Prosthetics clinics need a partial-hand prosthesis for people who have lost the outer segments of the right index finger, middle finger and thumb, but can still bend the stumps. It is body-powered: the stumps themselves close and open the digits. Wearers want to carry shopping and pinch small things all day, with nothing to charge. A released finger must stay where it is left, so that the other hand is free to put the device on. It meets rain and sweat and is rinsed daily. Clinics order from a catalogue and keep a sample on the counter.

The maker is an orthopaedic components firm with mills, lathes, presses, welding, sewing and a laminating room. Its suppliers cover castings, mouldings, printed parts, cut sheet, springs, heat treatment, plating, small motors and electronics.

| Need | Target or limit |
|---|---|
| Volume | 200 a year |
| Works cost | under 600 dollars |
| Mass | under 200 g |
| Length, back of hand to fingertips | under 220 mm |
| Finger, knuckle to tip | 105 to 120 mm |
| Stump thickness | fingers 16 mm, thumb 22 mm |
| Bag carried on both fingers | 10 kg |
| Push on a fingertip | 50 N |
| Stump effort at a knuckle | 2 N m held, 3 N m for a moment |
| Curl, both fingers together | knuckle 75°, middle joint 70°, tip 40° |
| Sideways play of each finger, other finger still | 8° each way |
| Finger length set at fitting | over 4 mm |
| Pinch, thumb pad to either finger pad | 20 N |
| Girth adjustment after fitting | 30 mm |
| Skin contact | ISO 10993-1 |

---

**What the bag and the stump do to the hand**

1. *Load cases.* The bag puts 49 N on each finger. Its handle lies in the middle segment, 87 mm ahead of the finger's pivot on the back of the hand. With the palm up and the fingers straight, that is 49 × 87 = 4.3 N m per finger, trying to bend it backward. The stump pushes 38 mm from the knuckle pin, so 2 N m means 53 N on its skin.

**One stump, three joints**

2. *Crossed links, not cords.* A cord round a 6 mm radius needs 167 N for 1 N m at the middle joint. It stretches, and it cannot push the finger open. Rigid links work both ways, so the stump also opens the finger and no return spring is needed. A drive bar and a rocker bar cross between bracket and middle link. The crank between their pins is 6.6 mm long and keeps 5.6 mm of lever open and 3.2 mm closed. A distal rocker repeats this for the tip. A knuckle turn of 90° gives 91° and 60° at the next joints.

3. *Bars over the stump, not beside it.* The ring centres stand about 27 mm apart and the rings are 19 mm across, which leaves 8 mm. Two 3 mm bars in that gap would leave 2 mm, or about 2° of sideways swing against the 8° asked. So both bars arch over the back. The price is a 10.1 mm offset between them, which adds sideways bending.

4. *Closed rings.* Bores of 17 and 23 mm give each stump 1 mm of room. The bands are 10 mm wide, so 53 N over 17 × 10 mm is 0.3 N/mm². Bands of 5 mm would double that, which is hard on skin.

**Stops only millimetres from their pins**

5. *Stops on the bracket.* The open rocker bar lands on a shoulder of the bracket, and the closed drive bar on a ledge under the lug. This keeps the links slim, but puts an estimated 800 N on the rocker's rear pin under the bag. That eye is therefore 6.8 mm across, and so is the drive bar's at the knuckle, against 5.8 mm elsewhere.

6. *Hardened 420 for bracket, thumb arm and main bars.* At the pivot screw the bracket's 14 × 2.5 mm tab keeps about 9.2 mm³ of section modulus after its slot, countersink and groove: 4.27 N m / 9.2 = 464 MPa. With the finger slid fully out it is about 555 MPa. Cold-drawn 304 yields at 500; 420 at 42 HRC yields at 1100. The bars need the furnace anyway, so the brackets and the thumb arm join their load.

7. *Plain pins.* Eyes this small have no room for ball bearings. Each pin has a 3.9 mm journal in a reamed 4 mm eye, and a 3 mm shank fast in the other link. Pins that back up a knuckle's stop are steel and run only in hardened eyes. The others are nickel silver, which rivets easily and does not gall in soft stainless.

8. *A brake at the knuckle.* A polyurethane washer squeezed by 0.2 mm gives about 150 N mm of friction, against 22 N mm from the finger's weight. On that sum the finger stays where it is left, as long as the washer keeps its squeeze and no paste reaches it. The thumb is lighter, but would swing when released, so its knuckle has the same washer. The stump, not the washer, holds a load.

**Following the wearer's own knuckles**

9. *A pivot and a slot.* Each bracket turns on a 6 mm pivot in a bronze bush. One countersunk M3 screw clamps it, and its slot gives 4.5 mm of length setting.

10. *A stiff layer under a nylon cover.* Nylon alone would creep under the bushes. They are clamped in a 2.5 mm phenolic laminate, one piece under both fingers. It must be a carbon-cloth grade; paper or cotton grades are too weak here. The finger reaches about 126 mm ahead of its pivot, which leaves 94 mm of the length limit. The plate is 75 mm long.

**A thumb that turns round the wrist**

11. *The strap as a rail.* To face the fingers, the thumb must turn about a centre some 27 mm inside the wrist, where no hinge pin can stand. A curved rail on the plate would do it, but costs mass and another part. The strap already runs there, so the thumb mount slides on it, and its slot grips the strap by a 0.4 mm squeeze.

12. *One crossed loop.* The thumb has one joint fewer: 55° at the knuckle turns the tip by 70°. Its arm swivels ±30° on a bronze base, braked by a disc spring at 210 N.

**Making 200 a year**

- *Plate, mount, caps, pad:* printed PA12, painted. Five moulds at a plausible 4,000 dollars would add 100 dollars to each hand in the first year. Printing also allows hollow caps with 1 mm walls.
- *Rocker bars, distal rockers:* laser-cut flat, with eyes faced to 2.8 mm so that sheet tolerance stays out of the end play. The distal rockers and the thumb's rocker are half-hard 304.
- *Drive bars:* laser-cut blanks, milled on both sides to leave a 7 mm boss at the ring screw.
- *Brackets, middle links, carriers, rings, thumb arm, swivel base:* milled from flat bar.
- *Pins, bushes, pivots:* turned.
- *Laminate:* routed from cured sheet. *Liner:* silicone, pressed in a mould.
- *Bought:* 20 mm watch strap with woven core and buckle, screws, dowels, nuts, washers, disc spring, and an acrylic tube as counter stand. There are no cables, hoses or motors.

**Assembly and service**

1. Put a pin or bush and a washer through each eye; screw the rings to the drive bars.
2. Press the drive bar into the bracket and rivet its pin. Join rocker bar and middle link and press them on. Add carrier, distal rocker and cap, riveting each short pin before the next link covers it.
3. Build the thumb on its arm. Press the dowel into the swivel base and bond the base into the mount.
4. Bond the laminate into the plate; bond and nut the bushes; insert the pivots.
5. Hang the buckle half on its pin, thread the mount on the long strap, button on the liner, and sew strap and liner to the plate.
6. Screw on the three digits.

Each digit comes off with one screw. The eyes need fresh PTFE paste after washing, and the friction washers wear; replacing one means drilling out a rivet, or pressing out the thumb's pin.

**Check against the brief**

- *Cost:* not costed; parts and labour must be added up against the 600 dollars before release. Printed nylon, identical index and middle fingers, laser-cut links and a watch strap serve it.
- *Mass:* estimated at 160 to 180 g, and some 10 g more with a second strap; to be weighed.
- *Length:* met, about 200 mm, or 204 with the fingers slid out, under the limit of 220.
- *Finger length:* met, 112 mm, within 105 to 120.
- *Stumps:* met, with bores 1 mm wider than the 16 and 22 mm asked; ring comfort to be tested.
- *10 kg:* missed on paper with the fingers straight and the stumps slack. The bracket has a factor of about 2 against yield (its fatigue, like the thumb arm's, is to be tested), and the rocker's rear eye an estimated 925 of 1100 MPa. Two spots are weaker. The laminate's 10 mm neck alone would see 98 N × 137 mm / 10.4 mm³ = 1,290 MPa, about twice what a carbon laminate stands. The plate ends only 15 mm behind the strap's fixings, so each strap half would pull several hundred newtons. The stumps must hold most of the load in their rings; how much is to be tested. If they tire, the bag drops: the plate needs a second strap, across the palm, and the laminate a wider neck, both to be sized. The rocker's stop must stand twice as far from its pin, which halves the 800 N.
- *50 N on a fingertip:* to be tested.
- *Stump effort:* to be tested. On the closed stop, 3 N m would bring a 5.8 mm eye at the drive bar's knuckle to its yield. At 6.8 mm it has an estimated 1,125 MPa × 0.9 / 1.4 mm of wall = 723 of 1100 MPa, and 482 at 2 N m. The bracket's hollow round it is 7.8 mm across. The riveted pin in that eye is to be tested at 3 N m too. The thumb's drive bar still has a 5.8 mm eye at its knuckle, and its open stop bears within 5.5 mm of the pin: the stress there is to be worked out, and the eye widened if it comes near yield.
- *Curl:* met by geometry at 84°, 80° and 46° against 75°, 70° and 40°, where the caps are expected to meet; to be confirmed on the first hand.
- *Sideways play:* met with the fingers straight, at least 9° where 8° is asked; missed in a fist, where the caps meet. Does the buyer need it there?
- *Length setting:* met, 4.5 mm, over the 4 needed.
- *Pinch:* missed on paper. 20 N needs an estimated 2.5 N m from the stump, and puts up to 20 N × 128 mm / 3.8 mm³ = 670 MPa into the thumb arm beside its dowel slot. Cold-drawn 304 would yield there at about 500, so the arm is hardened 420 like the brackets, which yields at 1100. The thumb meets the index pad, but only the flank of the middle pad. Its swivel base must be turned in the mount until the swing reaches that pad; by how much is to be worked out. A longer dowel slot would thin the arm where it is weakest. Held at 2 N m, the pinch is 16 N; is that enough for the buyer?
- *Girth:* met with the thumb at the side, where five steps of 6.8 mm give 34 mm for the 30 wanted. Missed with the thumb turned fully round, as the mount then stands about 2 mm from the buckle, less than one step. The buckle half must give up 32 mm to the punched half, which makes just enough room for five steps there too, to be tried on a wrist. Drawn tightest, the tail then reaches nearly 20 mm past the strap pin, so the plate needs a keeper for it.
- *Staying put:* to be tested for the knuckle washers of all three digits and the mount's grip.
- *Rinsing:* the joints are open and drain; corrosion of the hardened 420 is to be tested.
- *Skin contact:* to be tested, nickel release included.

**Not yet fit for the bag**

The model that follows doesn't have the second strap, the laminate's wider neck, the rocker's stop at twice the distance from its pin, the turned swivel base, or the new split of the strap with its keeper. All of them hold up release, those for the bag first.

design.py (build123d, millimetres) builds the pieces and their assembly, and ends with product, the parts list, where each made piece names the folder of its shop programs. Its other words: bodies: what moves as one, the first standing still; joins: how the copies of a body hold; joints: a tree, each at 0 in the pose drawn; flexible: thin and springy; stops: copies that meet at the end of a range; loops: pins that close a linkage; order: each copy with the way it comes from, and how far; show: about six seconds of the product at work; stands: false if it is held, hung or bolted down; mounted: what a wall, door or bench holds; set: formed after fitting; prop: only held or worked on; bends: pressed aside as the other moves; carries: the load of its use; yearly: how many are made in a year; spec: the ratings, loads, sizes and flows of such a product; drives: what moves each axis; tools: tool points with their payload. Part 1 of 2:

FILE: design.py
"""A body-powered prosthesis for the index finger, middle finger and thumb of a right hand.

Each stump sits in a ring on a drive bar. Crossed links turn the swing of that bar into the curl of the digit.
A digit's frame: X toward its tip, Y out of its back, Z along its hinge pins. Angles of flexion count toward the palm.
A path or outline is a list of corners (x, y, radius).
"""
import math

from build123d import *


# Links
LINK = 3  # thickness of every link
BAR_DEPTH, MIDDLE_DEPTH, SHORT_DEPTH, INNER_DEPTH = 4.5, 4, 3.2, 3.6  # the long bars; the middle link; the distal rocker; the thumb's drive bar
EYE_R, EYE_BLEND, CORNER_R = 2.9, 2.1, 0.8
STOP_EYE_R, STOP_HOLLOW_R = 3.4, 3.9  # a finger's eyes at pins A and B take the forces of the stops; the bracket's hollow round pin A clears the root of the bar too
EDGE_R = 0.5  # polished edges
EDGE_BREAK = 0.3  # chamfer on milled pieces
RELIEF_X, RELIEF_WIDTH, RELIEF_DEPTH = 54.5, 5, 0.3  # a shallow band across a rocker bar's inner face, beside the ring

# Hinges: a shoulder pin with a plain round head is fast in one link, and the other link's eye turns on it
M2, M25, M3, SOCKET_AF = 2, 2.5, 3, 1.5
EYE_D, EYE_LEAD = 4, 0.2  # eyes are reamed
EYE_LENGTH, SPOT_D = 2.8, 7  # an eye is faced to length, so the sheet's tolerance stays out of the end play
EYE_PLAY, END_PLAY = 0.1, 0.15  # the eyes are greased with PTFE paste
GAP, THRUST_D, THRUST_BORE = 0.3, 6, 3.85  # a washer lies between the links, and is tight on the pin
JOURNAL = GAP + EYE_LENGTH + END_PLAY  # from the shoulder to the head
PIN_HEAD_D, PIN_HEAD = 5.4, 1.2
SHANK_D, SHANK_PRESS = 3, 0.03  # every shank is pressed into a reamed or honed hole, with retaining compound
STEEL_PRESS, STEEL_ROOT_R = 0.015, 0.2  # a steel pin has less interference, and a round root that lies in its seat's lead-in
RIVET_D = 3.8  # a short shank is then riveted flush into a countersink
TIP_HEAD_D, TIP_HEAD = 3.6, 1.6  # at pin F the riveted head stands proud: the distal rocker meets it just past the fist, so the crank cannot fold over centre
BOND = 0.1  # the gap at a bonded face

# The thumb's rocker bar and swivel turn on bronze bushes, which cross-head screws clamp into pilots
HEAD_D, HEAD = 5, 0.6  # the flat heads of the hinge screws
HINGE_SCREW_LENGTH, PILOT = 7, 0.5
BUSH_BORE, BUSH_LEAD, BUSH_FLANGE_D, BUSH_FLANGE = 2.6, 0.1, 5, 0.4
TAP_RELIEF_D, TAP_RELIEF = 3.2, 2.5  # behind the screws' threads

# A digit's knuckle stays where the stump leaves it: the pin's head squeezes a polyurethane washer on the drive bar with about 70 N, and brakes about 150 N mm against 22 of a finger's weight. A load is held by the stump
FRICTION_THICK, FRICTION_SQUEEZE = 1, 0.2

# Drive bars
BOSS_D, BOSS_BLEND = 7, 8  # a drive bar swells to a boss for the ring screw
ROOT_R, ANVIL_R = 1, 3.3  # the roots of a bar's key and spurs; an anvil's hollow round the eye

# The planes of the links, across a digit
SIDE_Z, LUG_Z = 7, 0.5  # the faces that the rocker bar and the drive bar lie against
ROCKER_Z = SIDE_Z + GAP
DRIVE_Z = LUG_Z - GAP - LINK
DRIVE_MID = DRIVE_Z + LINK / 2
DISTAL_Z = DRIVE_Z - GAP - LINK

# A finger's pins, from the head of its swivel
PIN_A = (15.6, -2.9)  # bracket: drive bar
PIN_B = (9.2, -5.9)  # bracket: rocker bar
PIN_C = (79.3, -7.8)  # middle link: drive bar
PIN_D = (75.5, -2.4)  # middle link: rocker bar
PIN_E = (73.5, -10.3)  # drive bar and distal rocker
PIN_F, PIN_G = (102.8, -8.7), (99, -2.7)  # carrier: middle link, distal rocker
FINGER_RANGE = (0, 90)  # curls the next two joints by 91 and 60 degrees; the crank C-D has 5.6 of lever open, and 3.2 closed
DRIVE_PATH = [PIN_A, (29, 11.6, 9), (43.5, 3.8, 9), (57.5, 5.4, 14), (71.5, 13, 7), (79.3, 4.5, 10), PIN_C]
ROCKER_PATH = [PIN_B, (25.5, 16.6, 17), (52, 9.2, 25), (74, 15.4, 8), PIN_D]
MIDDLE_PATH = [PIN_D, (85.5, 1, 9), (95, -8.3, 7), PIN_F]
DISTAL_PATH = [PIN_E, (80.6, -13.3, 5), (88, -7.7, 15), PIN_G]
BARREL_R, CRANK_R = 2.8, 2.5  # the middle link's barrel at pin D; its crank down to pin C
FINGER_SEAT = (2, 8)  # the ring hangs so far past that corner of the drive bar
FINGER_CAP_AT = Pos(106.3, -12) * Rot(0, 0, -23)

# The thumb's pins, from its swivel
THUMB_A = (69, 1.4)  # arm: drive bar
THUMB_B = (59.8, -0.3)  # arm: rocker bar
THUMB_F, THUMB_G = (105.7, -39.2), (109.5, -36.6)  # carrier: drive bar, rocker bar
THUMB_RANGE, THUMB_CURL = (-40, 15), 30.3  # the tip turns by 70 degrees, the last so many from where it stands, and ends with 3 of lever left
THUMB_DRIVE_PATH = [THUMB_A, (81, 1.2, 9), (97.5, -18, 7), (108, -23, 9), THUMB_F]
THUMB_ROCKER_PATH = [THUMB_B, (68, 1.4, 20), (79.8, 1.2, 9), (90.8, -13.5, 11), (108.9, -19.6, 13), THUMB_G]
THUMB_SEAT = (1, 18.6)
THUMB_HEEL = (THUMB_A, 161, 5.5, -1.5, 0.4)  # a spur (pin, direction, reach, right edge, left edge) that lands under the arm when the thumb is open
THUMB_TOE = (THUMB_F, 223, 5.3, -2, 0)  # and one that lands under the carrier when it is closed
FLUTE_WIDTH, FLUTE_DEPTH, FLUTE_END = 2.5, 2, 6  # a flute in its inner face lightens the thumb's rocker bar, and ends so far from the pins
THUMB_CAP_AT = Pos(108.7, -42.8) * Rot(0, 0, -52)
THUMB_MID = (LUG_Z + SIDE_Z) / 2

# The pins: the journal, and the shank
PINS = {
    "Knuckle pin": (GAP + EYE_LENGTH + FRICTION_THICK - FRICTION_SQUEEZE, LINK),
    "Hinge pin": (JOURNAL, LINK),
    "Tip pin": (JOURNAL, LINK),
    "Long pin": (JOURNAL, SIDE_Z - LUG_Z),
    "Thumb pin": (GAP + EYE_LENGTH + FRICTION_THICK - FRICTION_SQUEEZE, SIDE_Z - LUG_Z),
}
SUNK_PINS, SCREWED = ("Knuckle pin", "Hinge pin"), "Hinge bush"
RIVETED = (*SUNK_PINS, "Tip pin")
STEEL_PINS = ("Knuckle pin", "Long pin", "Thumb pin")  # they take the forces of the stops, and only hardened eyes turn on them

# The hinges: letter, pin, the face that its shoulder bears on, the side of its head, the link that it is fast in, the link with the eye, its kind
FINGER_HINGES = [
    ("A", PIN_A, LUG_Z, -1, "bracket", "drive bar", "Knuckle pin"),
    ("B", PIN_B, SIDE_Z, 1, "bracket", "rocker bar", "Long pin"),
    ("C", PIN_C, LUG_Z, -1, "middle link", "drive bar", "Hinge pin"),
    ("D", PIN_D, SIDE_Z, 1, "middle link", "rocker bar", "Long pin"),
    ("E", PIN_E, DRIVE_Z, -1, "drive bar", "distal rocker", "Hinge pin"),
    ("F", PIN_F, DRIVE_Z + LINK, 1, "tip", "middle link", "Tip pin"),
    ("G", PIN_G, DRIVE_Z, -1, "tip", "distal rocker", "Hinge pin"),
]
THUMB_HINGES = [
    ("A", THUMB_A, LUG_Z, -1, "arm", "drive bar", "Thumb pin"),
    ("B", THUMB_B, SIDE_Z, 1, "arm", "rocker bar", SCREWED),
    ("F", THUMB_F, LUG_Z, -1, "tip", "drive bar", "Long pin"),
    ("G", THUMB_G, SIDE_Z, 1, "tip", "rocker bar", SCREWED),
]

# Rings and their seats on the drive bars
FINGER_BORE, THUMB_BORE, RING_WALL, RING_WIDTH = 17, 23, 1, 10
FINGER_RING_OFF = 1.5  # a finger ring hangs beside its screw, in line with the swivel
CROWN, CROWN_WIDTH = 2, 9  # thickness and width of the flat top that takes the screw
CHEEK_GAP, CHEEK_WIDTH, CHEEK_HEIGHT = 0.4, 1, 3  # a finger ring's cheek, beside the bar
RING_HOLE, RING_HEAD, RING_SUNK = 2.2, 4.5, 0.3  # a countersunk screw ISO 10642 M2, and how far its head lies under the top
RING_SINK = RING_HEAD + 2 * RING_SUNK
KEY_LENGTH, KEY_HEIGHT, KEY_PLAY = 16, 0.7, 0.2  # a raised key under the bar keeps the ring square, so the bar stays full depth
RING_SCREW_LENGTH = 6  # ends inside the crown

# Carriers and caps
STEM, STEM_LENGTH, STEM_PLAY, NECK = 4, 7, 0.3, 1.3
CAP_SCREW_AT, CAP_SCREW_LENGTH, CAP_WALL, CAP_HOLE, CAP_COUNTERBORE = 4, 5, 2, 2.3, 4.2
FINGER_CAP = [(0, 7.7), (8, 7.5), (14.8, 6.5), (19.3, 4.1), (21.2, 0)]  # length, radius
THUMB_CAP = [(0, 7.8), (7, 7.8), (12.5, 7.2), (16.8, 4.4), (18.4, 0)]
FINGER_NAIL, THUMB_NAIL, NAIL_R = (7, 6.1, 3), (6.7, 6.4, 2), 16  # where it starts, its height, its fall in degrees
CAP_SHELL, CAP_WEB = 1, 6.8  # the wall of the hollow cap; the web across it, which holds the socket and the screw
THUMB_CARRIER = [(-0.1, -4.3, 0.5), (-7.7, -4.3, 3.4), (-7.7, 7.4, 3.2), (-0.1, 7.4, 1)]  # from the cap's rear face
STEM_ROOT_R, FINGER_MOUTH, THUMB_MOUTH = 1.05, 0.3, 0.7  # the socket's lead-in clears the root of the stem

# Bracket
TAB, TAB_REAR, NOSE_X, NOSE_R = 2.5, -8.3, PIN_A[0] - ANVIL_R, 1
EAR_X, EAR_Y, EAR_R = PIN_B[0] - EYE_R, -8.4, 2.7  # rear, bottom and corners of the far ear under the tab's front, which holds pin B
NEAR_EAR = (7.4, -7, 2.3)  # the same of the near ear, which ends the outward swing
EAR_ROOT_R = 0.5  # where the ears meet the hardened tab
FORK_ENDS, FORK_WIDTH = (3, 9.2), 3.5  # the gap between the ears, open from below
FORK_Z = LUG_Z - FORK_WIDTH / 2
TAB_TAPER, TAB_NARROW = (3, 14), -4.8  # from there, round that radius, the tab's near edge draws in so far at the nose
SHOULDER_PLAN, SHOULDER_Z, SHOULDER_THICK = (6.2, 8.2), 8.6, 2  # the open finger's rocker bar lands on a shoulder of the tab
CHIN, ANVIL_Z = [(PIN_A[0] + EYE_R, -4.6, 4), (17, EAR_Y, 1)], -1.6  # the closed finger's drive bar lands on a ledge under the lug
SLOT_ENDS, SLOT_WIDTH, SLOT_SINK = (-4, 2.2), 3.2, 1.3  # the slot is countersunk so deep for the swivel screw
GROOVE_ENDS, GROOVE, GROOVE_PLAY = (-9, 1.6), 0.5, 0.1  # under the tab, for the pivot's tenon, which ends the slide at its front

# Finger swivels: the screw clamps the bracket to a pivot, which turns in one bronze bush. A nut clamps that bush in the carbon layer, and its turned length alone sets the end play
SWIVEL_SCREW_LENGTH, SWIVEL_SCREW_PITCH, SUNK_HEAD_D, SUNK_HEAD = 6, 0.5, 5.5, 1.65  # a countersunk screw ISO 7046-2 M3, tightened with 0.8 N m
GRIP = TAB - GROOVE - SLOT_SINK - (SLOT_WIDTH - M3) / 2 + SUNK_HEAD  # from the pivot to the top of that head
PIVOT_D, PIVOT_PLAY, PIVOT_END_PLAY, TENON, TENON_HEIGHT = 6, 0.04, 0.08, 5, 0.7
FLANGE_D, FLANGE, PIVOT_BORE, PIVOT_BORE_DEPTH = 7.6, 0.8, 4.4, 3.6
SWIVEL_BUSH_D, SWIVEL_PITCH, SWIVEL_THREAD, SWIVEL_HEAD_D, LOBE_R = 8, 0.5, 2.4, 10, 5.6
NUT_AF, NUT, NUT_CORNER_R, NUT_PAST = 10, 1.6, 5.6, 0.3  # the bush ends so far past its nut

# Thumb swivel: a hinge screw and bush squeeze a disc spring, which presses the arm on a bronze base with 210 N and brakes it with 0.2 N m
ARM_GAP = 0.5  # the base stands so far proud of the mount
DISC_D, DISC_BORE, DISC_THICK, DISC_HEIGHT, DISC_TRAVEL, DISC_SEAT_D = 8, 4.2, 0.4, 0.6, 0.15, 8.2  # DIN 2093 A 8
ARM_GRIP = JOURNAL - DISC_HEIGHT + DISC_TRAVEL
BASE_R, BASE_TIP_R, BASE_FLANGE_X, BASE_FLANGE_WIDTH, BASE_FLANGE = 3.6, 1.9, (-4.4, 8.4), 8.8, 0.7
THUMB_SWING, DOWEL_X, DOWEL_PLAY = 30, 6, 0.2  # a dowel in an arc slot ends the swivel
DOWEL_D, DOWEL_LENGTH, DOWEL_DEPTH = 2, 6, 3.5  # ISO 2338

# Thumb arm, pad and mount
ARM_THICK, ARM_WIDTH = 3.6, ROCKER_Z + LINK - LUG_Z
ARM_MID, ARM_CHAMFER = LUG_Z + ARM_WIDTH / 2, 0.4
STOP_X, STOP_Y = (55, 66.8), -2.1  # on the skin side a wall reaches down to the drive bar's plane, and is the anvil of its heel
PAD_Y, SHOULDER_X, LUG_R = -3.9, 56.6, 2.5
LUG_END, LUG_HIGH = THUMB_A[0] + LUG_R, THUMB_A[1] + LUG_R
ARM_SIDE = [
    (-ARM_WIDTH, 0), (29, 0, 30), (44, PAD_Y, 20), (58.5, PAD_Y, 22), (LUG_END, -0.6, LUG_R), (LUG_END, LUG_HIGH, LUG_R),
    (67.5, LUG_HIGH, 10), (54.3, 1.6, 0.6), (54.3, -1.2, 2.1), (45.5, -1.2, 20), (27, ARM_THICK, 30), (-ARM_WIDTH, ARM_THICK),
]
WINDOW_X, WINDOW_WIDTH = (8.4, 49.4), 7  # a window lightens the arm
PAD_D, PAD_THICK, PAD_X = 13.5, 2.6, 53
PAD_STEM, PAD_STEM_LENGTH = 5, 2
MOUNT_X, MOUNT_Z, MOUNT_WALL, MOUNT_BRIDGE, BRIDGE_TOP = (-14.4, 10.8), (-16, 5.5), 3.3, 1.3, 1
MOUNT_POCKET = (21, 1.3, 10)  # in its outer wall, from the palm end
LENS_Z, LENS_RISE = (-7.5, 0), 1.6  # the window in the mount's front end
STRAP, STRAP_WIDTH, STRAP_PLAY = 1.6, 20, 0.5  # a watch strap for a 20 mm buckle
STRAP_AT_MOUNT = 22
STRAP_SQUEEZE, STRAP_CLEAR = 0.4, 0.1  # under its window the mount closes round the strap and grips it, and so stays where it is slid to

# Where the digits stand
BRACKET_TOP = 58
INDEX_AT, MIDDLE_AT = (7.5, -1.3, -2.3), (-9.3, 2.2, -13.8)  # x, y, swivel
THUMB_AT, THUMB_SPREAD = (64.6, 44.7, 35.4), 15
WRIST_AT, OPPOSITION = (40, 25), 80  # x, z: the mount slides so many degrees round this side of the wrist, and turns the thumb's pad toward the fingers

# Back plate, carbon layer and liner
TAB_Z = BRACKET_TOP - TAB
PLATE_TOP, PLATE_ARCH, PLATE_UNDER, UNDER_ARCH, PLATE_EDGE_R = 55.1, 120, 51.7, 250, 0.9
PLATE_STOP = [(-15.6, 9, 4), (-18.6, -0.2, 1)]  # a corner under the middle bracket ends its outward swing
PLATE_FRONT = -6.4
PLATE = [(-21.6, 68.6, 4), (-23.4, 39.6, 1.5), (-15, 38.6, 1), *PLATE_STOP, (-3, -3.4, 3), (2.5, PLATE_FRONT, 3), (13.5, PLATE_FRONT, 3), (17.8, -4.6, 3), (15, 35.4, 5), (24, 36.4, 1.5), (22, 68.6, 3)]
SLIT_WIDTH, SLIT_END = 1, 35.5
RIB_X, RIB_FRONT, RIB_REAR, RIB_R, RIB_HIGH, RIB_LOW = 6.6, 20, 65, 5, 1.2, 0.2
STITCHES, STITCH_D, STITCH_FIRST, STITCH_LAST = 12, 1.2, (18.6, 66.2), (20.5, 38.8)
STRAP_PIN_AT, STRAP_PIN_LENGTH, HORN_R, HORN_THICK = (-18.5, 53.5, 48.5), 26, 2.6, 3  # the buckle half hangs on a pin between two horns, as on a watch
CARBON, CARBON_RIM, LAND_Z = 2.5, 1.4, 53.4  # it is let into the plate from below, in one piece under both tongues
CARBON_PLAN = [(-13, 58.5), (-13, 49.5), (-5, 49.5), (-5, 42), (-13, 20, 6), (-13, -12), (13.2, -12), (13.2, 20, 6), (5, 42), (5, 49.5), (12, 49.5), (12, 58.5)]  # its cross bar reaches both straps
POCKETS, POCKET_SKIN = [(-10.5, 44, 7, 7.5), (11.5, 43, 9, 9.5), (-8.5, 63.5, 10, 6.5), (9.5, 63.5, 12, 6.5)], 1.3  # x, y and sizes of the pockets under the plate's rear, and the wall over them
SWIVEL_STACK = TAB_Z - LAND_Z + CARBON + NUT + NUT_PAST
PIVOT_NECK = GROOVE + SWIVEL_STACK + PIVOT_END_PLAY
LINER_THICK, LINER_PLAY = 3, 0.3
LINER_STUDS, STUD_D, STUD_LENGTH, STUD_HEAD_D, STUD_HEAD = [(-7, 20), (7, 20), (0, 63)], 2.6, 3.7, 3.8, 0.7  # the liner buttons on there
LINER = [(-15.4, 69.4, 1), (-15.4, 40, 1), (-23.7, 40, 1), (-24.2, 35.5, 2), (-14.9, 35, 1), (-15.3, 9, 4), (-17.4, 0.4, 1), (-3, -3.2, 3), (1, -5, 3), (19.3, -5, 4), (17.3, 28.5, 5), (25.3, 34, 4), (23.2, 72.4, 3)]
CELL, CELL_PITCH, CELLS, CELLS_AT = 6.7, 8, (3, 7), (-1, 37)  # holes that let the liner give
PIVOT_ROOM_Z, PIVOT_ROOM_DRAFT = TAB_Z - SWIVEL_STACK - FLANGE - LINER_PLAY, 5  # the floor of the liner's pockets for the swivels
CUSHION_Z, CUSHION_RAMPS, CUSHION_INSET = PIVOT_ROOM_Z - 1, ((13, 20), (9, 17)), 0.4  # under them the liner thickens, and keeps them off the skin; it ramps up between these x and these y

# Strap: stations (x, y, z, heading, width) round the wrist
STRAP_END_X, STRAP_Y, STRAP_WIDE = 13, 56, 28
UPPER_RUN = [(38, 53.8, 49.2, 6, 26.6), (49, 50.8, 48.2, 10, 25.2), (57.4, 48, 45, 14, 24)]
LOWER_RUN = [(59.8, 44.4, 14.5, 14, 20.5), (56.4, 45, 8, 10, STRAP_WIDTH), (49.5, 46.8, 4.4, 5, STRAP_WIDTH), (41.5, 49.6, 3.7, -3, STRAP_WIDTH)]
FAR_RUN = [(-2.5, 56.4, 15, -5, STRAP_WIDTH), (-10.5, 55.8, 22.5, -2, STRAP_WIDTH), (-16, 54.6, 33, 0, STRAP_WIDTH)]
HOLE_D, HOLE_PITCH, HOLES, GROOVE_WIDTH, GROOVE_DEPTH = 2.3, 6.8, 13, 8, 0.15  # the grooves stay in the silicone skin, clear of the woven core
BUCKLE = Pos(25, 53.4, 9.1) * Rot(0, 0, -8) * Rot(0, 8, 0)
BARREL_D, BAR_D, TAIL_DROP, TAIL_LENGTH = 4.6, 1.8, 3.4, 21
FRAME_REACH, FRAME_DROP, FRAME_WIRE, TONGUE_X, TONGUE_D, TONGUE_WIDTH = 10.5, 5.3, 1.8, 5.5, 1.4, 1.8
KEEPER_X, KEEPER_WIDTH, KEEPER_WALL = -15, 5.5, 1

# Display post
POST_D, POST_WALL, POST_AT = 16, 1, (-1.4, 1.3)


def turn_of(a, b):
    """The direction from a to b, in degrees."""
    return math.degrees(math.atan2(b[1] - a[1], b[0] - a[0]))


def outline(corners):
    """The face inside a list of corners."""
    with BuildSketch() as shape:
        with BuildLine():
            Polyline([c[:2] for c in corners], close=True)
        make_face()
        for x, y, radius in [c for c in corners if len(c) > 2]:
            fillet(shape.vertices().sort_by_distance((x, y, 0))[0], radius)
    return shape.sketch


def band(path, depth):
    """A strip of even depth along a path."""
    with BuildSketch() as strip:
        with BuildLine():
            FilletPolyline([c[:2] for c in path], radius=[c[2] for c in path[1:-1]])
            offset(amount=depth / 2)
        make_face()
    return strip.sketch


def blended(sketch, radius=EYE_BLEND):
    """The sketch with its hollow corners blended and its sharp ones rounded."""
    with BuildSketch() as shape:
        add(sketch)
        offset(amount=radius)
        offset(amount=-radius - CORNER_R)
        offset(amount=CORNER_R)
    return shape.sketch


def link_outline(path, depth, tail=None, first_r=EYE_R):
    """A bar with an eye at each end. tail: a further eye beyond its last."""
    with BuildSketch() as shape:
        add(band(path, depth))
        for pin, radius in ((path[0], first_r), (path[-1], EYE_R)):
            with Locations(pin):
                Circle(radius)
        if tail:
            with Locations(Pos((Vector(path[-1]) + Vector(tail)) / 2)):
                SlotCenterToCenter(math.dist(path[-1], tail), 2 * EYE_R, rotation=turn_of(path[-1], tail))
    return blended(shape.sketch)


def flat_edges(part):
    """The outer edges of a link's two flat faces."""
    faces = part.faces().filter_by(Axis.Z).sort_by(Axis.Z)
    return [*faces[0].outer_wire().edges(), *faces[-1].outer_wire().edges()]


def seat_of(path, seat):
    """The place of the ring screw on a drive bar's centre line, with X along the bar."""
    corner, along = seat
    return Pos(path[corner][:2]) * Rot(0, 0, turn_of(path[corner], path[corner + 1])) * Pos(along, 0, DRIVE_MID)


def seen_from(place, point):
    """A point of a digit's frame in the XY plane of that place."""
    return tuple((place.inverse() * Pos(point)).position)[:2]


def path_from(place, path):
    return [(*seen_from(place, c[:2]), *c[2:]) for c in path]


def seat(frame, pin, z, side):
    """A place on a face beside a pin, with +z toward the screw's head."""
    return frame * Pos(*pin, z) * Rot(0 if side > 0 else 180, 0, 0)


def holes_of(hinges, link, origin):
    """A link's hinge holes about its origin, as (mouth, diameter, diameter at the mouth): its eyes, the seats of its pins or screws, and the rivets' countersinks."""
    frame, own = origin.inverse(), [(pin, z, side, kind) for _, pin, z, side, fast, _, kind in hinges if fast == link]
    eyes = [(seat(frame, pin, z + side * (GAP + EYE_LENGTH), side), EYE_D, EYE_D + 2 * EYE_LEAD) for _, pin, z, side, _, eyed, _ in hinges if eyed == link]
    seats = [(seat(frame, pin, z, side), *((M25, EYE_D) if kind == SCREWED else (SHANK_D, SHANK_D + 2 * EYE_LEAD))) for pin, z, side, kind in own]
    sinks = [(seat(frame, pin, z - side * LINK, -side), SHANK_D, RIVET_D) for pin, z, side, kind in own if kind in SUNK_PINS]
    return eyes + seats + sinks


def eyes_of(holes):
    return [mouth for mouth, d, _ in holes if d == EYE_D]


def spot_faces(places, d=SPOT_D):
    """Faces the piece in hand at these places."""
    with Locations(places):
        Cylinder(d / 2, LINK, align=(Align.CENTER, Align.CENTER, Align.MIN), mode=Mode.SUBTRACT)


def hinge_holes(holes):
    """Cuts the piece in hand: a thread has a pilot for its bush, the other holes are countersunk."""
    depth = SIDE_Z - LUG_Z + 1
    for mouth, d, wide in holes:
        with Locations(mouth):
            if d == M25:
                CounterBoreHole(d / 2, wide / 2, PILOT, depth)
            else:
                CounterSinkHole(d / 2, wide / 2, depth, 90)


def beside(pin, angle, along, left):
    """The point so far along a direction from a pin, and so far to its left."""
    return tuple(Vector(pin) + Vector(along, left).rotate(Axis.Z, angle))[:2]


FINGER_SEAT_AT, THUMB_SEAT_AT = seat_of(DRIVE_PATH, FINGER_SEAT), seat_of(THUMB_DRIVE_PATH, THUMB_SEAT) * Pos(0, (INNER_DEPTH - BAR_DEPTH) / 2)
ROCKER_AT, MIDDLE_LINK_AT, DISTAL_AT, THUMB_ROCKER_AT = Pos(*PIN_B, ROCKER_Z), Pos(*PIN_D, LUG_Z), Pos(*PIN_E, DISTAL_Z), Pos(*THUMB_B, ROCKER_Z)
FINGER_TIP_AT, THUMB_TIP_AT = FINGER_CAP_AT * Pos(0, 0, DRIVE_MID), THUMB_CAP_AT * Pos(0, 0, THUMB_MID)
SEAT_Y = -BAR_DEPTH / 2
BOSS_REACH = math.sqrt((BOSS_D / 2 + BOSS_BLEND) ** 2 - (LINK / 2 + BOSS_BLEND) ** 2)

BRACKET_HOLES = holes_of(FINGER_HINGES, "bracket", Pos())
DRIVE_HOLES = holes_of(FINGER_HINGES, "drive bar", FINGER_SEAT_AT)
ROCKER_HOLES = holes_of(FINGER_HINGES, "rocker bar", ROCKER_AT)
MIDDLE_HOLES = holes_of(FINGER_HINGES, "middle link", MIDDLE_LINK_AT)
DISTAL_HOLES = holes_of(FINGER_HINGES, "distal rocker", DISTAL_AT)
CARRIER_HOLES = holes_of(FINGER_HINGES, "tip", FINGER_TIP_AT)
ARM_HOLES = holes_of(THUMB_HINGES, "arm", Pos())
THUMB_DRIVE_HOLES = holes_of(THUMB_HINGES, "drive bar", THUMB_SEAT_AT)
THUMB_ROCKER_HOLES = holes_of(THUMB_HINGES, "rocker bar", THUMB_ROCKER_AT)
THUMB_CARRIER_HOLES = holes_of(THUMB_HINGES, "tip", THUMB_TIP_AT)
ARM_RELIEF, CARRIER_RELIEF = (seat(frame, pin, LUG_Z + TAP_RELIEF, -1) for frame, pin in ((Pos(), THUMB_B), (THUMB_TIP_AT.inverse(), THUMB_G)))


def drive_outline(place, path, depth, spurs=(), tail=None, first_r=EYE_R):
    """The side of a drive bar about its ring seat, with the ring's key and any spurs."""
    side = link_outline(path_from(place, path), depth, tail and seen_from(place, tail), first_r)
    with BuildSketch() as shape:
        add(side)
        for pin, angle, reach, right, left in spurs:
            with Locations(Pos(seen_from(place, pin)) * Rot(0, 0, angle - place.orientation.Z) * Pos(0, right)):
                Rectangle(reach, left - right, align=(Align.MIN, Align.MIN))
        with Locations((0, BAR_DEPTH / 2)):
            Rectangle(KEY_LENGTH, BAR_DEPTH + KEY_HEIGHT, align=(Align.CENTER, Align.MAX))
    return blended(shape.sketch, ROOT_R)


def finger_drive_outline():
    return drive_outline(FINGER_SEAT_AT, DRIVE_PATH, BAR_DEPTH, tail=PIN_E, first_r=STOP_EYE_R)


def thumb_drive_outline():
    return drive_outline(THUMB_SEAT_AT, THUMB_DRIVE_PATH, INNER_DEPTH, [THUMB_HEEL, THUMB_TOE])


def keyway():
    """The ring's seat, across the key."""
    with BuildSketch() as cut:
        with Locations((0, SEAT_Y)):
            RectangleRounded(RING_WIDTH + KEY_PLAY, 2 * KEY_HEIGHT, EDGE_BREAK, align=(Align.CENTER, Align.MAX))
    return cut.sketch


def drive_bar(side, holes):
    """A bar that swells to a boss for the ring screw."""
    with BuildPart() as swell:
        with BuildSketch(Plane.XZ) as plan:
            Rectangle(120, LINK)
            Circle(BOSS_D / 2)
            fillet(plan.vertices().filter_by(lambda v: abs(v.X) < BOSS_D), BOSS_BLEND)
        extrude(amount=40, both=True)
    with BuildPart() as bar:
        extrude(side, amount=BOSS_D, both=True)
        add(swell.part, mode=Mode.INTERSECT)
        flanks = bar.faces().filter_by(lambda f: abs(f.normal_at().Z) < 1e-3)
        rims = [e for e in bar.edges() if sum(any(e.is_same(k) for k in f.edges()) for f in flanks) == 1]
        fillet(rims, EDGE_R)
        extrude(keyway(), amount=BOSS_D, both=True, mode=Mode.SUBTRACT)
        with Locations(Plane.ZX.offset(BAR_DEPTH / 2)):
            CounterSinkHole(RING_HOLE / 2, RING_SINK / 2, BAR_DEPTH, 90)
        spot_faces(eyes_of(holes))
        hinge_holes(holes)
    return bar.part


def flat_link(side, holes):
    """A link of one thickness, with faced eyes."""
    with BuildPart() as link:
        extrude(side, amount=LINK)
        fillet(flat_edges(link.part), EDGE_R)
        spot_faces(eyes_of(holes))
        hinge_holes(holes)
    return link.part


def make_drive_bar():
    return drive_bar(finger_drive_outline(), DRIVE_HOLES)


def make_thumb_drive_bar():
    return drive_bar(thumb_drive_outline(), THUMB_DRIVE_HOLES)


def plain_outline(path, depth, first_r=EYE_R):
    """The side of a link about its first pin."""
    return link_outline(path_from(Pos(path[0]), path), depth, first_r=first_r)


def rocker_outline():
    return plain_outline(ROCKER_PATH, BAR_DEPTH, STOP_EYE_R)


def make_rocker_bar():
    with BuildPart() as bar:
        add(flat_link(rocker_outline(), ROCKER_HOLES))
        with Locations((RELIEF_X - PIN_B[0], 0)):
            Box(RELIEF_WIDTH, 60, 2 * RELIEF_DEPTH, mode=Mode.SUBTRACT)
    return bar.part


def flute_line():
    path = path_from(Pos(THUMB_B), THUMB_ROCKER_PATH)
    first, last = (Vector(pin) + Vector(FLUTE_END, 0).rotate(Axis.Z, turn_of(pin, corner)) for pin, corner in (path[:2], path[:-3:-1]))
    with BuildLine() as line:
        FilletPolyline([first, *[c[:2] for c in path[1:-1]], last], radius=[c[2] for c in path[1:-1]])
    return line.wire()


def make_thumb_rocker_bar():
    with BuildPart() as bar:
        add(flat_link(plain_outline(THUMB_ROCKER_PATH, BAR_DEPTH), THUMB_ROCKER_HOLES))
        with BuildSketch():
            with BuildLine():
                add(flute_line())
                offset(amount=FLUTE_WIDTH / 2)
            make_face()
        extrude(amount=FLUTE_DEPTH, mode=Mode.SUBTRACT)
    return bar.part


def make_distal_rocker():
    return flat_link(plain_outline(DISTAL_PATH, SHORT_DEPTH), DISTAL_HOLES)


def middle_outline():
    """The middle link's side about pin D: a bowed shank to pin F, and a short crank down to pin C."""
    path, crank = path_from(Pos(PIN_D), MIDDLE_PATH), seen_from(Pos(PIN_D), PIN_C)
    with BuildSketch() as side:
        add(band(path, MIDDLE_DEPTH))
        with Locations(path[0], path[-1]):
            Circle(EYE_R)
        with Locations(Pos(Vector(crank) / 2)):
            SlotCenterToCenter(math.hypot(*crank), 2 * CRANK_R, rotation=turn_of((0, 0), crank))
    return blended(side.sketch)


def make_middle_link():
    """Its origin is pin D, where a barrel reaches across to the rocker bar."""
    with BuildPart() as link:
        extrude(middle_outline(), amount=LINK)
        chamfer(flat_edges(link.part), EDGE_BREAK)
        with BuildSketch(Plane.XY.offset(LINK / 2)):
            Circle(BARREL_R)
        extrude(amount=SIDE_Z - LUG_Z - LINK / 2)
        spot_faces(eyes_of(MIDDLE_HOLES))
        hinge_holes(MIDDLE_HOLES)
    return link.part


def make_finger_carrier():
    """Its origin is the middle of the cap's rear face."""
    lower, upper = seen_from(FINGER_CAP_AT, PIN_F), seen_from(FINGER_CAP_AT, PIN_G)
    with BuildSketch() as side:
        with Locations(Pos((Vector(lower) + Vector(upper)) / 2)):
            SlotCenterToCenter(math.dist(lower, upper), 2 * EYE_R, rotation=turn_of(lower, upper))
        add(outline([(lower[0] - 1.5, STEM / 2 - 2), (-NECK - 1.5, -STEM / 2), (STEM_LENGTH, -STEM / 2), (STEM_LENGTH, STEM / 2), (lower[0], STEM / 2)]))
    with BuildPart() as carrier:
        extrude(blended(side.sketch), amount=STEM / 2, both=True)
        with Locations([(-NECK, 0, z * (LINK + STEM) / 2) for z in (-1, 1)]):
            Box(30, 30, STEM, align=(Align.MAX, Align.CENTER, Align.CENTER), mode=Mode.SUBTRACT)
        hinge_holes(CARRIER_HOLES)
        with Locations((CAP_SCREW_AT, 0)):
            Hole(M2 / 2)
    return carrier.part


def make_thumb_carrier():
    """A block with a stem. Below it, against the cap, stands the anvil of the drive bar's toe."""
    pin, closed = seen_from(THUMB_CAP_AT, THUMB_F), THUMB_TOE[1] + THUMB_CURL - THUMB_CAP_AT.orientation.Z
    wall = pin[0] + ANVIL_R
    root = THUMB_CARRIER[0][0]
    stem = [(root, STEM / 2, STEM_ROOT_R), (STEM_LENGTH, STEM / 2, CORNER_R), (STEM_LENGTH, -STEM / 2, CORNER_R), (root, -STEM / 2, STEM_ROOT_R)]
    with BuildPart() as carrier:
        extrude(outline(THUMB_CARRIER + stem), amount=(SIDE_Z - LUG_Z) / 2, both=True)
        with BuildSketch(Plane.XY.offset(DRIVE_Z - THUMB_MID)):
            add(outline([pin, beside(pin, closed, 8, THUMB_TOE[4]), (2, -8), (2, STEM / 2), (wall, STEM / 2), (wall, pin[1])]))
            add(outline(THUMB_CARRIER), mode=Mode.INTERSECT)
            with Locations(pin):
                Circle(ANVIL_R, mode=Mode.SUBTRACT)
        extrude(amount=LUG_Z - DRIVE_Z)
        with Locations([(root, 0, z * STEM) for z in (-1, 1)]):
            Box(30, 30, STEM, align=(Align.MIN, Align.CENTER, Align.CENTER), mode=Mode.SUBTRACT)
        spot_faces([CARRIER_RELIEF], TAP_RELIEF_D)
        hinge_holes(THUMB_CARRIER_HOLES)
        with Locations((CAP_SCREW_AT, 0)):
            Hole(M2 / 2)
    return carrier.part


def fingertip(profile, nail, inset=0.0):
    """A solid fingertip with its nail step, or what lies so far inside it."""
    (start, height, fall), length = nail, profile[-1][0]
    profile = [(x * (1 - inset / length), r * (1 - inset / profile[0][1])) for x, r in profile]
    with BuildPart() as tip:
        with BuildSketch():
            with BuildLine():
                Spline(profile, tangents=[(profile[1][0], profile[1][1] - profile[0][1]), (0, -1)])
                Polyline(profile[-1], (0, 0), profile[0])
            make_face()
        revolve(axis=Axis.X)
        with BuildSketch(Plane.YZ.offset(start - inset).rotated((0, 0, -fall))):
            with Locations((height, 0)):
                Rectangle(10, 16)
            with Locations((height - inset - NAIL_R, 0)):
                Circle(NAIL_R, mode=Mode.SUBTRACT)
        extrude(amount=length, mode=Mode.SUBTRACT)
    return tip.part


def cap(profile, nail, mouth, screw_side):
    """A hollow fingertip with a socket for the carrier's stem and a sunk screw in its flank."""
    with BuildPart() as hollow:
        add(fingertip(profile, nail, CAP_SHELL))
        split(bisect_by=Plane.YZ.offset(CAP_SHELL))
        Box(2 * STEM_LENGTH, CAP_WEB, 20, mode=Mode.SUBTRACT)
    with BuildPart() as tip:
        add(fingertip(profile, nail))
        fillet(tip.faces().sort_by(Axis.X)[0].edges(), EDGE_R)
        Box(STEM_LENGTH, STEM + STEM_PLAY, STEM + STEM_PLAY, align=(Align.MIN, Align.CENTER, Align.CENTER), mode=Mode.SUBTRACT)
        chamfer(tip.faces().sort_by(Axis.X)[0].inner_wires()[0].edges(), mouth)
        add(hollow.part, mode=Mode.SUBTRACT)
        with BuildSketch(Plane.XY):
            with Locations((CAP_SCREW_AT, 0)):
                Circle(CAP_HOLE / 2)
        extrude(amount=10 * screw_side, mode=Mode.SUBTRACT)
        with BuildSketch(Plane.XY.offset(screw_side * (STEM / 2 + CAP_WALL))):
            with Locations((CAP_SCREW_AT, 0)):
                Circle(CAP_COUNTERBORE / 2)
        extrude(amount=10 * screw_side, mode=Mode.SUBTRACT)
    return tip.part


def make_finger_cap():
    return cap(FINGER_CAP, FINGER_NAIL, FINGER_MOUTH, 1)


def make_thumb_cap():
    return cap(THUMB_CAP, THUMB_NAIL, THUMB_MOUTH, -1)


def ring(bore, crown, off=0.0):
    """A closed band under a crown that is tapped for the ring screw. crown: its corners, from one foot on the band to the other."""
    with BuildPart() as part:
        with BuildSketch() as face:
            with BuildLine():
                Polyline([c[:2] for c in crown])
                ThreePointArc(crown[-1][:2], (0, -bore / 2 - RING_WALL), crown[0][:2])
            make_face()
            for x, y, radius in [c for c in crown if len(c) > 2]:
                fillet(face.vertices().sort_by_distance((x, y, 0))[0], radius)
            Circle(bore / 2, mode=Mode.SUBTRACT)
        extrude(amount=RING_WIDTH / 2, both=True)
        chamfer([e for f in part.faces().filter_by(Axis.Z) for e in f.edges()], EDGE_BREAK)
        with Locations((off, 0)):
            Cylinder(M2 / 2, bore, rotation=(-90, 0, 0), align=(Align.CENTER, Align.CENTER, Align.MIN), mode=Mode.SUBTRACT)
    return part.part


def on_band(bore, angle):
    return tuple(Vector(bore / 2 + RING_WALL, 0).rotate(Axis.Z, angle))[:2]


def tangent_foot(bore, corner):
    """Where a straight flank from that corner meets the band."""
    swing = math.degrees(math.acos((bore / 2 + RING_WALL) / math.hypot(*corner[:2])))
    return on_band(bore, turn_of((0, 0), corner) - math.copysign(swing, corner[0]))


def make_finger_ring():
    """Its flank on the thumb side runs up to a cheek beside the bar."""
    top, cheek = FINGER_BORE / 2 + CROWN, FINGER_RING_OFF + BOSS_D / 2 + CHEEK_GAP
    crown = [(cheek + CHEEK_WIDTH, top + CHEEK_HEIGHT, 0.5), (cheek, top + CHEEK_HEIGHT, 0.5), (cheek, top, CORNER_R), (FINGER_RING_OFF - CROWN_WIDTH / 2, top, 2)]
    return ring(FINGER_BORE, [tangent_foot(FINGER_BORE, crown[0]), *crown, tangent_foot(FINGER_BORE, crown[-1])], FINGER_RING_OFF)


def make_thumb_ring():
    """Its crown is a pad with round shoulders."""
    half = [(*on_band(THUMB_BORE, 62), EYE_BLEND), (CROWN_WIDTH / 2, THUMB_BORE / 2 + CROWN, 1.2)]
    return ring(THUMB_BORE, [*half, *[(-x, y, r) for x, y, r in half[::-1]]])


def bracket_plan():
    """The tab as seen from above: round at the rear, drawn in toward the nose, with a shoulder on the rocker bar's side."""
    rear, front = TAB_REAR + SIDE_Z, PIN_A[0] + 2 * EYE_R
    shoulder = [(SHOULDER_PLAN[1], SHOULDER_Z, 1.5), (SHOULDER_PLAN[0], SIDE_Z, 2.5)]
    with BuildSketch() as plan:
        add(outline([(rear, SIDE_Z), (rear, -SIDE_Z), (TAB_TAPER[0], -SIDE_Z, TAB_TAPER[1]), (NOSE_X, TAB_NARROW), (front, TAB_NARROW), (front, SHOULDER_Z), *shoulder]))
        with Locations((rear, 0)):
            Circle(SIDE_Z)
    return plan.sketch

def make_bracket():
    """A slotted tab with two ears under its front, the lug for pin A, and the stops of both bars."""
    opened, closed = turn_of(*ROCKER_PATH[:2]) - FINGER_RANGE[0], turn_of(*DRIVE_PATH[:2]) - FINGER_RANGE[1]
    back = beside(PIN_B, opened, 0, BAR_DEPTH / 2)  # a point of the open rocker bar's back
    top, foot = [(back[0] + (y - back[1]) / math.tan(math.radians(opened)), y) for y in (0, -SHOULDER_THICK)]
    lug = [(PIN_B[0], 0), (PIN_A[0] + EYE_R, 0, EYE_R), *CHIN, (PIN_B[0], EAR_Y)]
    ledge = [(PIN_B[0], PIN_A[1]), PIN_A, *[beside(PIN_A, closed, along, -BAR_DEPTH / 2) for along in (0, 8)], (PIN_B[0], 2 * EAR_Y)]
    below = Plane.XZ  # its x and y are the digit's X and Z, and it looks toward the palm
    with BuildPart() as plan:
        with BuildSketch(below):
            add(bracket_plan())
        extrude(amount=-2 * EAR_Y)
        chamfer(plan.faces().sort_by(Axis.Y)[-1].edges(), EDGE_BREAK)
    with BuildPart() as bracket:
        for (x, y, radius), face in (((EAR_X, EAR_Y, EAR_R), SIDE_Z), (NEAR_EAR, -SIDE_Z)):
            with BuildSketch(Plane.XY.offset(ANVIL_Z)):
                add(outline([(TAB_REAR, 0), (TAB_REAR, -TAB), (x, -TAB, EAR_ROOT_R), (x, y, radius), (NOSE_X, y, radius), (NOSE_X, 0, NOSE_R)]))
            extrude(amount=face - ANVIL_Z, dir=(0, 0, 1))
        with BuildSketch(Plane.XY.offset(SIDE_Z)):
            add(outline([(0, 0), (0, -SHOULDER_THICK), foot, (*top, EDGE_BREAK)]))
        extrude(amount=SHOULDER_Z - SIDE_Z)
        add(plan.part, mode=Mode.INTERSECT)
        with BuildSketch(Plane.XY.offset(LUG_Z)):
            add(outline(lug))
        extrude(amount=LINK)
        with BuildSketch(Plane.XY.offset(ANVIL_Z)):
            add(outline(ledge))
            add(outline(lug), mode=Mode.INTERSECT)
        extrude(amount=LUG_Z - ANVIL_Z)
        with BuildSketch(Plane.XY.offset(LUG_Z)):  # the hollow round the drive bar's eye, open to the side that the bar comes from
            with Locations(PIN_A):
                Circle(STOP_HOLLOW_R)
        extrude(amount=-2 * SIDE_Z, mode=Mode.SUBTRACT)
        slots = [(SLOT_ENDS, 0, SLOT_WIDTH, 0, TAB), (GROOVE_ENDS, 0, TENON + GROOVE_PLAY, TAB - GROOVE, GROOVE), (FORK_ENDS, FORK_Z, FORK_WIDTH, TAB, -EAR_Y)]
        for ends, z, width, top, depth in slots:
            with BuildSketch(below.offset(top)):
                with Locations((sum(ends) / 2, z)):
                    SlotCenterToCenter(ends[1] - ends[0], width)
            extrude(amount=depth, mode=Mode.SUBTRACT)
        with BuildSketch(below):
            with Locations((sum(SLOT_ENDS) / 2, 0)):
                SlotCenterToCenter(SLOT_ENDS[1] - SLOT_ENDS[0], SLOT_WIDTH + 2 * SLOT_SINK)
        extrude(amount=SLOT_SINK, taper=45, mode=Mode.SUBTRACT)
        hinge_holes(BRACKET_HOLES)
    return bracket.part


def make_thumb_arm():
    """A bent bar from the swivel to a shoulder. Its slim end runs on under the rocker bar, and carries both bars."""
    opened = THUMB_HEEL[1] - THUMB_RANGE[0]
    with BuildPart() as arm:
        with BuildSketch(Plane.XY.offset(LUG_Z)):
            add(outline(ARM_SIDE))
        extrude(amount=ARM_WIDTH)
        chamfer(arm.faces().sort_by(Axis.Z)[-1].edges(), ARM_CHAMFER)
        with BuildSketch(Plane.XY.offset(DRIVE_Z)):  # the anvil
            with Locations(Pos(THUMB_A) * Rot(0, 0, opened) * Pos(0, THUMB_HEEL[4])):
                Rectangle(40, 12, align=(Align.CENTER, Align.MIN))
            with Locations((STOP_X[0], STOP_Y)):
                Rectangle(20, 5, align=(Align.MIN, Align.MAX))
            with Locations((sum(STOP_X) / 2, 0)):
                Rectangle(STOP_X[1] - STOP_X[0], 20, mode=Mode.INTERSECT)
            add(outline(ARM_SIDE), mode=Mode.INTERSECT)
            with Locations(THUMB_A):
                Circle(ANVIL_R, mode=Mode.SUBTRACT)
        extrude(amount=LUG_Z - DRIVE_Z)
        with BuildSketch(Plane.XZ):
            with Locations((0, ARM_MID)):
                Rectangle(ARM_WIDTH, 2 * ARM_WIDTH, align=(Align.MAX, Align.CENTER))
                Circle(ARM_WIDTH / 2, mode=Mode.SUBTRACT)
        extrude(amount=10, both=True, mode=Mode.SUBTRACT)
        with Locations((SHOULDER_X, 0, SIDE_Z)):
            Box(20, 20, 10, align=(Align.MIN, Align.CENTER, Align.MIN), mode=Mode.SUBTRACT)
        with BuildSketch(Plane.XZ):
            with Locations((sum(WINDOW_X) / 2, ARM_MID)):
                SlotOverall(WINDOW_X[1] - WINDOW_X[0], WINDOW_WIDTH)
            half = THUMB_SWING - math.degrees(DOWEL_PLAY / 2 / DOWEL_X)
            SlotArc(Edge.make_circle(DOWEL_X, Plane((0, ARM_MID)), -half, half), DOWEL_D + DOWEL_PLAY)
        extrude(amount=10, both=True, mode=Mode.SUBTRACT)
        spot_faces([ARM_RELIEF], TAP_RELIEF_D)
        hinge_holes(ARM_HOLES)
        with Locations(Plane.ZX.offset(ARM_THICK) * Pos(ARM_MID, 0)):
            CounterBoreHole(EYE_D / 2, DISC_SEAT_D / 2, ARM_THICK - ARM_GRIP)
        with Locations(Plane.ZX * Pos(ARM_MID, PAD_X)):
            Hole(PAD_STEM / 2)
    return arm.part


def make_thumb_pad():
    with BuildPart() as pad:
        Cylinder(PAD_D / 2, PAD_THICK, align=(Align.CENTER, Align.CENTER, Align.MAX))
        fillet(pad.edges().filter_by(GeomType.CIRCLE).sort_by(Axis.Z)[0], EDGE_R)
        Cylinder(PAD_STEM / 2 - 0.05, PAD_STEM_LENGTH, align=(Align.CENTER, Align.CENTER, Align.MIN))
        chamfer(pad.edges().sort_by(Axis.Z)[-1], EDGE_BREAK)
    return pad.part


def base_boss():
    """The swivel base's boss, round the screw and the dowel."""
    flank = Vector(1, 0).rotate(Axis.Z, math.degrees(math.acos((BASE_R - BASE_TIP_R) / DOWEL_X)))
    wide, narrow = flank * BASE_R, flank * BASE_TIP_R + Vector(DOWEL_X, 0)
    with BuildSketch() as boss:
        with BuildLine():
            ThreePointArc(wide, (-BASE_R, 0), (wide.X, -wide.Y))
            Line((wide.X, -wide.Y), (narrow.X, -narrow.Y))
            ThreePointArc((narrow.X, -narrow.Y), (DOWEL_X + BASE_TIP_R, 0), narrow)
            Line(narrow, wide)
        make_face()
    return boss.sketch


def base_flange():
    with BuildSketch() as flange:
        with Locations((sum(BASE_FLANGE_X) / 2, 0)):
            RectangleRounded(BASE_FLANGE_X[1] - BASE_FLANGE_X[0], BASE_FLANGE_WIDTH, 3)
    return flange.sketch


BASE_HEIGHT = ARM_GAP + MOUNT_WALL


def make_swivel_base():
    """It stands through the mount's wall from behind, so that its flange keeps it in. The arm's thrust face is z = 0"""
    with BuildPart() as base:
        extrude(base_boss(), amount=BASE_HEIGHT, dir=(0, 0, -1))
        chamfer(base.faces().sort_by(Axis.Z)[-1].edges(), EDGE_BREAK)
        with BuildSketch(Plane.XY.offset(-BASE_HEIGHT)):
            add(base_flange())
        extrude(amount=BASE_FLANGE)
        CounterBoreHole(M25 / 2, EYE_D / 2, PILOT)
        with Locations((DOWEL_X, 0)):
            Hole(DOWEL_D / 2)
    return base.part


SLOT_X, SLOT_Y = sum(MOUNT_X) / 2, -BASE_HEIGHT - STRAP_CLEAR - STRAP / 2


def make_thumb_mount():
    """A slider on the strap, with the seat of the swivel base."""
    length, slot = MOUNT_X[1] - MOUNT_X[0], STRAP + 2 * STRAP_CLEAR
    bridge = SLOT_Y - slot / 2
    with BuildPart() as mount:
        with Locations((SLOT_X, -ARM_GAP, MOUNT_Z[0])):
            Box(length, MOUNT_WALL + slot + MOUNT_BRIDGE, MOUNT_Z[1] - MOUNT_Z[0], align=(Align.CENTER, Align.MAX, Align.MIN))
        with Locations((SLOT_X, bridge, BRIDGE_TOP)):
            Box(length, 10, 10, align=(Align.CENTER, Align.MAX, Align.MIN), mode=Mode.SUBTRACT)
        fillet(mount.edges().filter_by(Axis.Y).filter_by(lambda e: e.center().Z < 0 or e.center().Z > BRIDGE_TOP + 1), 1)
        with Locations((SLOT_X, SLOT_Y, 0)):
            Box(STRAP_AT_MOUNT - STRAP_SQUEEZE, STRAP - STRAP_SQUEEZE, 40, mode=Mode.SUBTRACT)
        chamfer(mount.faces().sort_by(Axis.Z)[0].inner_wires()[0].edges(), EDGE_R)
        with Locations((SLOT_X, SLOT_Y, LENS_Z[0])):
            Box(STRAP_AT_MOUNT + 2 * STRAP_CLEAR, slot, 20, align=(Align.CENTER, Align.CENTER, Align.MIN), mode=Mode.SUBTRACT)
        with Locations((SLOT_X, -ARM_GAP - MOUNT_WALL / 2, MOUNT_Z[0])):
            Box(*MOUNT_POCKET, align=(Align.CENTER, Align.CENTER, Align.MIN), mode=Mode.SUBTRACT)
        with BuildSketch(Plane.YZ.offset(MOUNT_X[1])):
            with BuildLine():
                ThreePointArc((bridge, LENS_Z[0]), (bridge + LENS_RISE, sum(LENS_Z) / 2), (bridge, LENS_Z[1]))
                Line((bridge, LENS_Z[1]), (bridge, LENS_Z[0]))
            make_face()
        extrude(amount=-2, mode=Mode.SUBTRACT)
        for plan, depth in ((base_boss(), 0), (base_flange(), BASE_HEIGHT - BASE_FLANGE)):
            with BuildSketch(Plane.XZ.offset(depth)):
                add(plan)
                offset(amount=BOND)
            extrude(amount=10, mode=Mode.SUBTRACT)
    return mount.part


def arch_z(x, crown, radius):
    return crown - radius + math.sqrt(radius**2 - x**2)


def under_z(x, drop=0.0):
    """The height of the plate's underside at x, or of a layer so far below it."""
    return arch_z(x, PLATE_UNDER - drop, UNDER_ARCH - drop)


def vault(crown, radius):
    """All that lies under an arch across the hand."""
    with BuildPart() as solid:
        with BuildSketch(Plane.XZ):
            with BuildLine():
                rise = arch_z(45, crown, radius)
                ThreePointArc((-45, rise), (0, crown), (45, rise))
                Polyline((45, rise), (45, 20), (-45, 20), (-45, rise))
            make_face()
        extrude(amount=100, both=True)
    return solid.part


def under(drop=0.0):
    return vault(PLATE_UNDER - drop, UNDER_ARCH - drop)


def layer(plan, top, bottom):
    """A plan's share of what lies between two depths under the plate."""
    with BuildPart() as part:
        extrude(plan, amount=60, dir=(0, 0, 1))
        add(under(top), mode=Mode.INTERSECT)
        add(under(bottom), mode=Mode.SUBTRACT)
    return part.part


SWIVELS = [INDEX_AT[:2], MIDDLE_AT[:2]]


def rib():
    """A low round rib that fades toward the wrist, for the plate's thumb side."""
    top = arch_z(RIB_X, PLATE_TOP, PLATE_ARCH) - RIB_R
    front, rear = Vector(RIB_X, RIB_FRONT, top + RIB_HIGH), Vector(RIB_X, RIB_REAR, top + RIB_LOW)
    with BuildPart() as rib:
        with BuildSketch(Plane((front + rear) / 2, x_dir=rear - front, z_dir=(1, 0, 0))):
            SlotCenterToCenter((rear - front).length, 2 * RIB_R)
            Rectangle(100, 2 * RIB_R, align=(Align.CENTER, Align.MIN), mode=Mode.SUBTRACT)
        revolve(axis=Axis(front, rear - front))
        add(vault(PLATE_TOP - 1, PLATE_ARCH), mode=Mode.SUBTRACT)
    return rib.part.solids().sort_by(Axis.Z)[-1]


def carbon_outline():
    """It stays inside the plate's rim, but for a lobe round each swivel bush."""
    with BuildSketch() as plan:
        add(outline(PLATE))
        offset(amount=-CARBON_RIM)
        add(outline(CARBON_PLAN), mode=Mode.INTERSECT)
        with Locations(SWIVELS):
            Circle(LOBE_R)
    return blended(plan.sketch)


def land():
    """The plan of the recess for the carbon layer."""
    with BuildSketch() as plan:
        add(carbon_outline())
        offset(amount=LINER_PLAY)
    return plan.sketch


def pockets():
    with BuildPart() as rooms:
        with BuildSketch():
            for x, y, width, length in POCKETS:
                with Locations((x, y)):
                    RectangleRounded(width, length, 1.5)
        extrude(amount=60)
        add(vault(PLATE_TOP - POCKET_SKIN, PLATE_ARCH), mode=Mode.INTERSECT)
    return rooms.part


def stud_neck(x, y):
    """Where a stud's head begins."""
    return x, y, LAND_Z - STUD_LENGTH


STRAP_PIN = Pos(STRAP_PIN_AT) * Rot(90, 0, 0)


def make_back_plate():
    with BuildPart() as plate:
        extrude(outline(PLATE), amount=60, dir=(0, 0, 1))
        add(vault(PLATE_TOP, PLATE_ARCH), mode=Mode.INTERSECT)
        fillet(plate.faces().sort_by(Axis.Z)[-1].edges(), PLATE_EDGE_R)
        add(under(), mode=Mode.SUBTRACT)
        extrude(land(), amount=LAND_Z, dir=(0, 0, 1), mode=Mode.SUBTRACT)
        add(pockets(), mode=Mode.SUBTRACT)
        with Locations((0, 0, 0), (-2 * RIB_X, 0, 0)):
            add(rib())
        with BuildSketch():
            with Locations((0, SLIT_END - 30)):
                SlotOverall(60, SLIT_WIDTH, rotation=90)
            with Locations([Vector(STITCH_FIRST) + (Vector(STITCH_LAST) - Vector(STITCH_FIRST)) * k / (STITCHES - 1) for k in range(STITCHES)]):
                Circle(STITCH_D / 2)
            with Locations([(x, y - LOBE_R) for x, y in SWIVELS]):  # the bushes stand clear of the nylon, in bays that the brackets cover
                SlotCenterToCenter(2 * LOBE_R, SWIVEL_HEAD_D + 2 * LINER_PLAY, rotation=90)
        extrude(amount=60, mode=Mode.SUBTRACT)
        with Locations([stud_neck(*place) for place in LINER_STUDS]):
            Cylinder(STUD_D / 2, STUD_LENGTH, align=(Align.CENTER, Align.CENTER, Align.MIN))
            Cone(STUD_D / 2, STUD_HEAD_D / 2, STUD_HEAD, align=(Align.CENTER, Align.CENTER, Align.MAX))
        for side in (-1, 1):
            with BuildSketch(Plane(STRAP_PIN).offset(side * (STRAP_WIDTH / 2 + LINER_PLAY))):
                Circle(HORN_R)
                Rectangle(2 * HORN_R, PLATE_UNDER - STRAP_PIN_AT[2], align=(Align.CENTER, Align.MIN))
                Circle((DOWEL_D + BOND) / 2, mode=Mode.SUBTRACT)
            extrude(amount=side * HORN_THICK)
    return plate.part


def make_carbon_layer():
    """Cured carbon plate: it holds both swivel bushes, and takes their moment back to the strap. The nylon plate is its cover"""
    with BuildPart() as sheet:
        with BuildSketch(Plane.XY.offset(LAND_Z)):
            add(carbon_outline())
            with Locations(SWIVELS):
                Circle((SWIVEL_BUSH_D + BOND) / 2, mode=Mode.SUBTRACT)
            with Locations(LINER_STUDS):
                Circle(STUD_HEAD_D / 2 + 0.2, mode=Mode.SUBTRACT)
        extrude(amount=-CARBON)
    return sheet.part


def button_rooms():
    """The rooms for the heads of the liner's studs, open toward the skin."""
    with BuildPart() as rooms:
        with Locations([stud_neck(*place) for place in LINER_STUDS]):
            Cylinder(STUD_HEAD_D / 2 + 0.2, LINER_THICK, align=(Align.CENTER, Align.CENTER, Align.MAX))
    return rooms.part


def pivot_rooms():
    """The liner's pockets for the swivels' nuts and pivots, open toward the plate."""
    radius, height = NUT_CORNER_R + LINER_PLAY, TAB_Z - PIVOT_ROOM_Z
    with BuildPart() as rooms:
        with Locations([(*place, PIVOT_ROOM_Z) for place in SWIVELS]):
            Cone(radius, radius + height * math.tan(math.radians(PIVOT_ROOM_DRAFT)), height, align=(Align.CENTER, Align.CENTER, Align.MIN))
    return rooms.part


def liner_blank():
    """The liner's skin side, solid up to the arch of the plate. Its front ramps down to a cushion under the swivels."""
    rear = PLATE_UNDER - LINER_THICK + LINER_PLAY
    with BuildPart() as cushion:
        with BuildSketch():
            add(outline(LINER))
            offset(amount=-CUSHION_INSET)
        extrude(amount=60)
        for plane, (foot, head) in zip((Plane.XZ, Plane.YZ), CUSHION_RAMPS):
            with BuildSketch(plane):
                add(outline([(-30, CUSHION_Z), (foot, CUSHION_Z, 10), (head, rear), (head, 60), (-30, 60)]))
            extrude(amount=30, both=True, mode=Mode.INTERSECT)
    with BuildPart() as blank:
        add(layer(outline(LINER), 0, LINER_THICK))
        fillet(blank.faces().sort_by(Axis.Z)[0].edges(), CORNER_R)
        add(cushion.part & under(1))
    return blank.part


def make_liner():
    """The silicone pad on the back of the hand. It covers the pivots."""
    near, half = STRAP_END_X - 1.5, STRAP_WIDE / 2 + STRAP_PLAY
    with BuildPart() as liner:
        add(liner_blank())
        with BuildSketch(Plane.XY.offset(LAND_Z - CARBON)):
            add(land())
            add(outline(CARBON_PLAN))
        extrude(amount=5, mode=Mode.SUBTRACT)
        add(layer(outline([(near, STRAP_Y - half), (30, STRAP_Y - half), (30, STRAP_Y + half), (near, STRAP_Y + half)]), -1, STRAP), mode=Mode.SUBTRACT)
        add(pivot_rooms(), mode=Mode.SUBTRACT)
        with BuildSketch():
            cells = [Vector(CELLS_AT) + place.position for place in GridLocations(CELL_PITCH, CELL_PITCH, *CELLS).local_locations]
            with Locations([cell for cell in cells if min((cell - Vector(stud)).length for stud in LINER_STUDS) > CELL]):
                RectangleRounded(CELL, CELL, 2)
            with Locations(LINER_STUDS):
                Circle(STUD_D / 2)
        extrude(amount=60, mode=Mode.SUBTRACT)
        add(button_rooms(), mode=Mode.SUBTRACT)
    return liner.part


def tube(outside, bore, length):
    with BuildPart() as part:
        with BuildSketch():
            Circle(outside / 2)
            Circle(bore / 2, mode=Mode.SUBTRACT)
        extrude(amount=length)
    return part.part


def make_display_post():
    """The stand under the plate's front; it is taken away before the hand is worn."""
    with BuildPart() as post:
        add(tube(POST_D, POST_D - 2 * POST_WALL, CUSHION_Z))
        fillet(post.edges().filter_by(GeomType.CIRCLE), EDGE_BREAK)
    return post.part
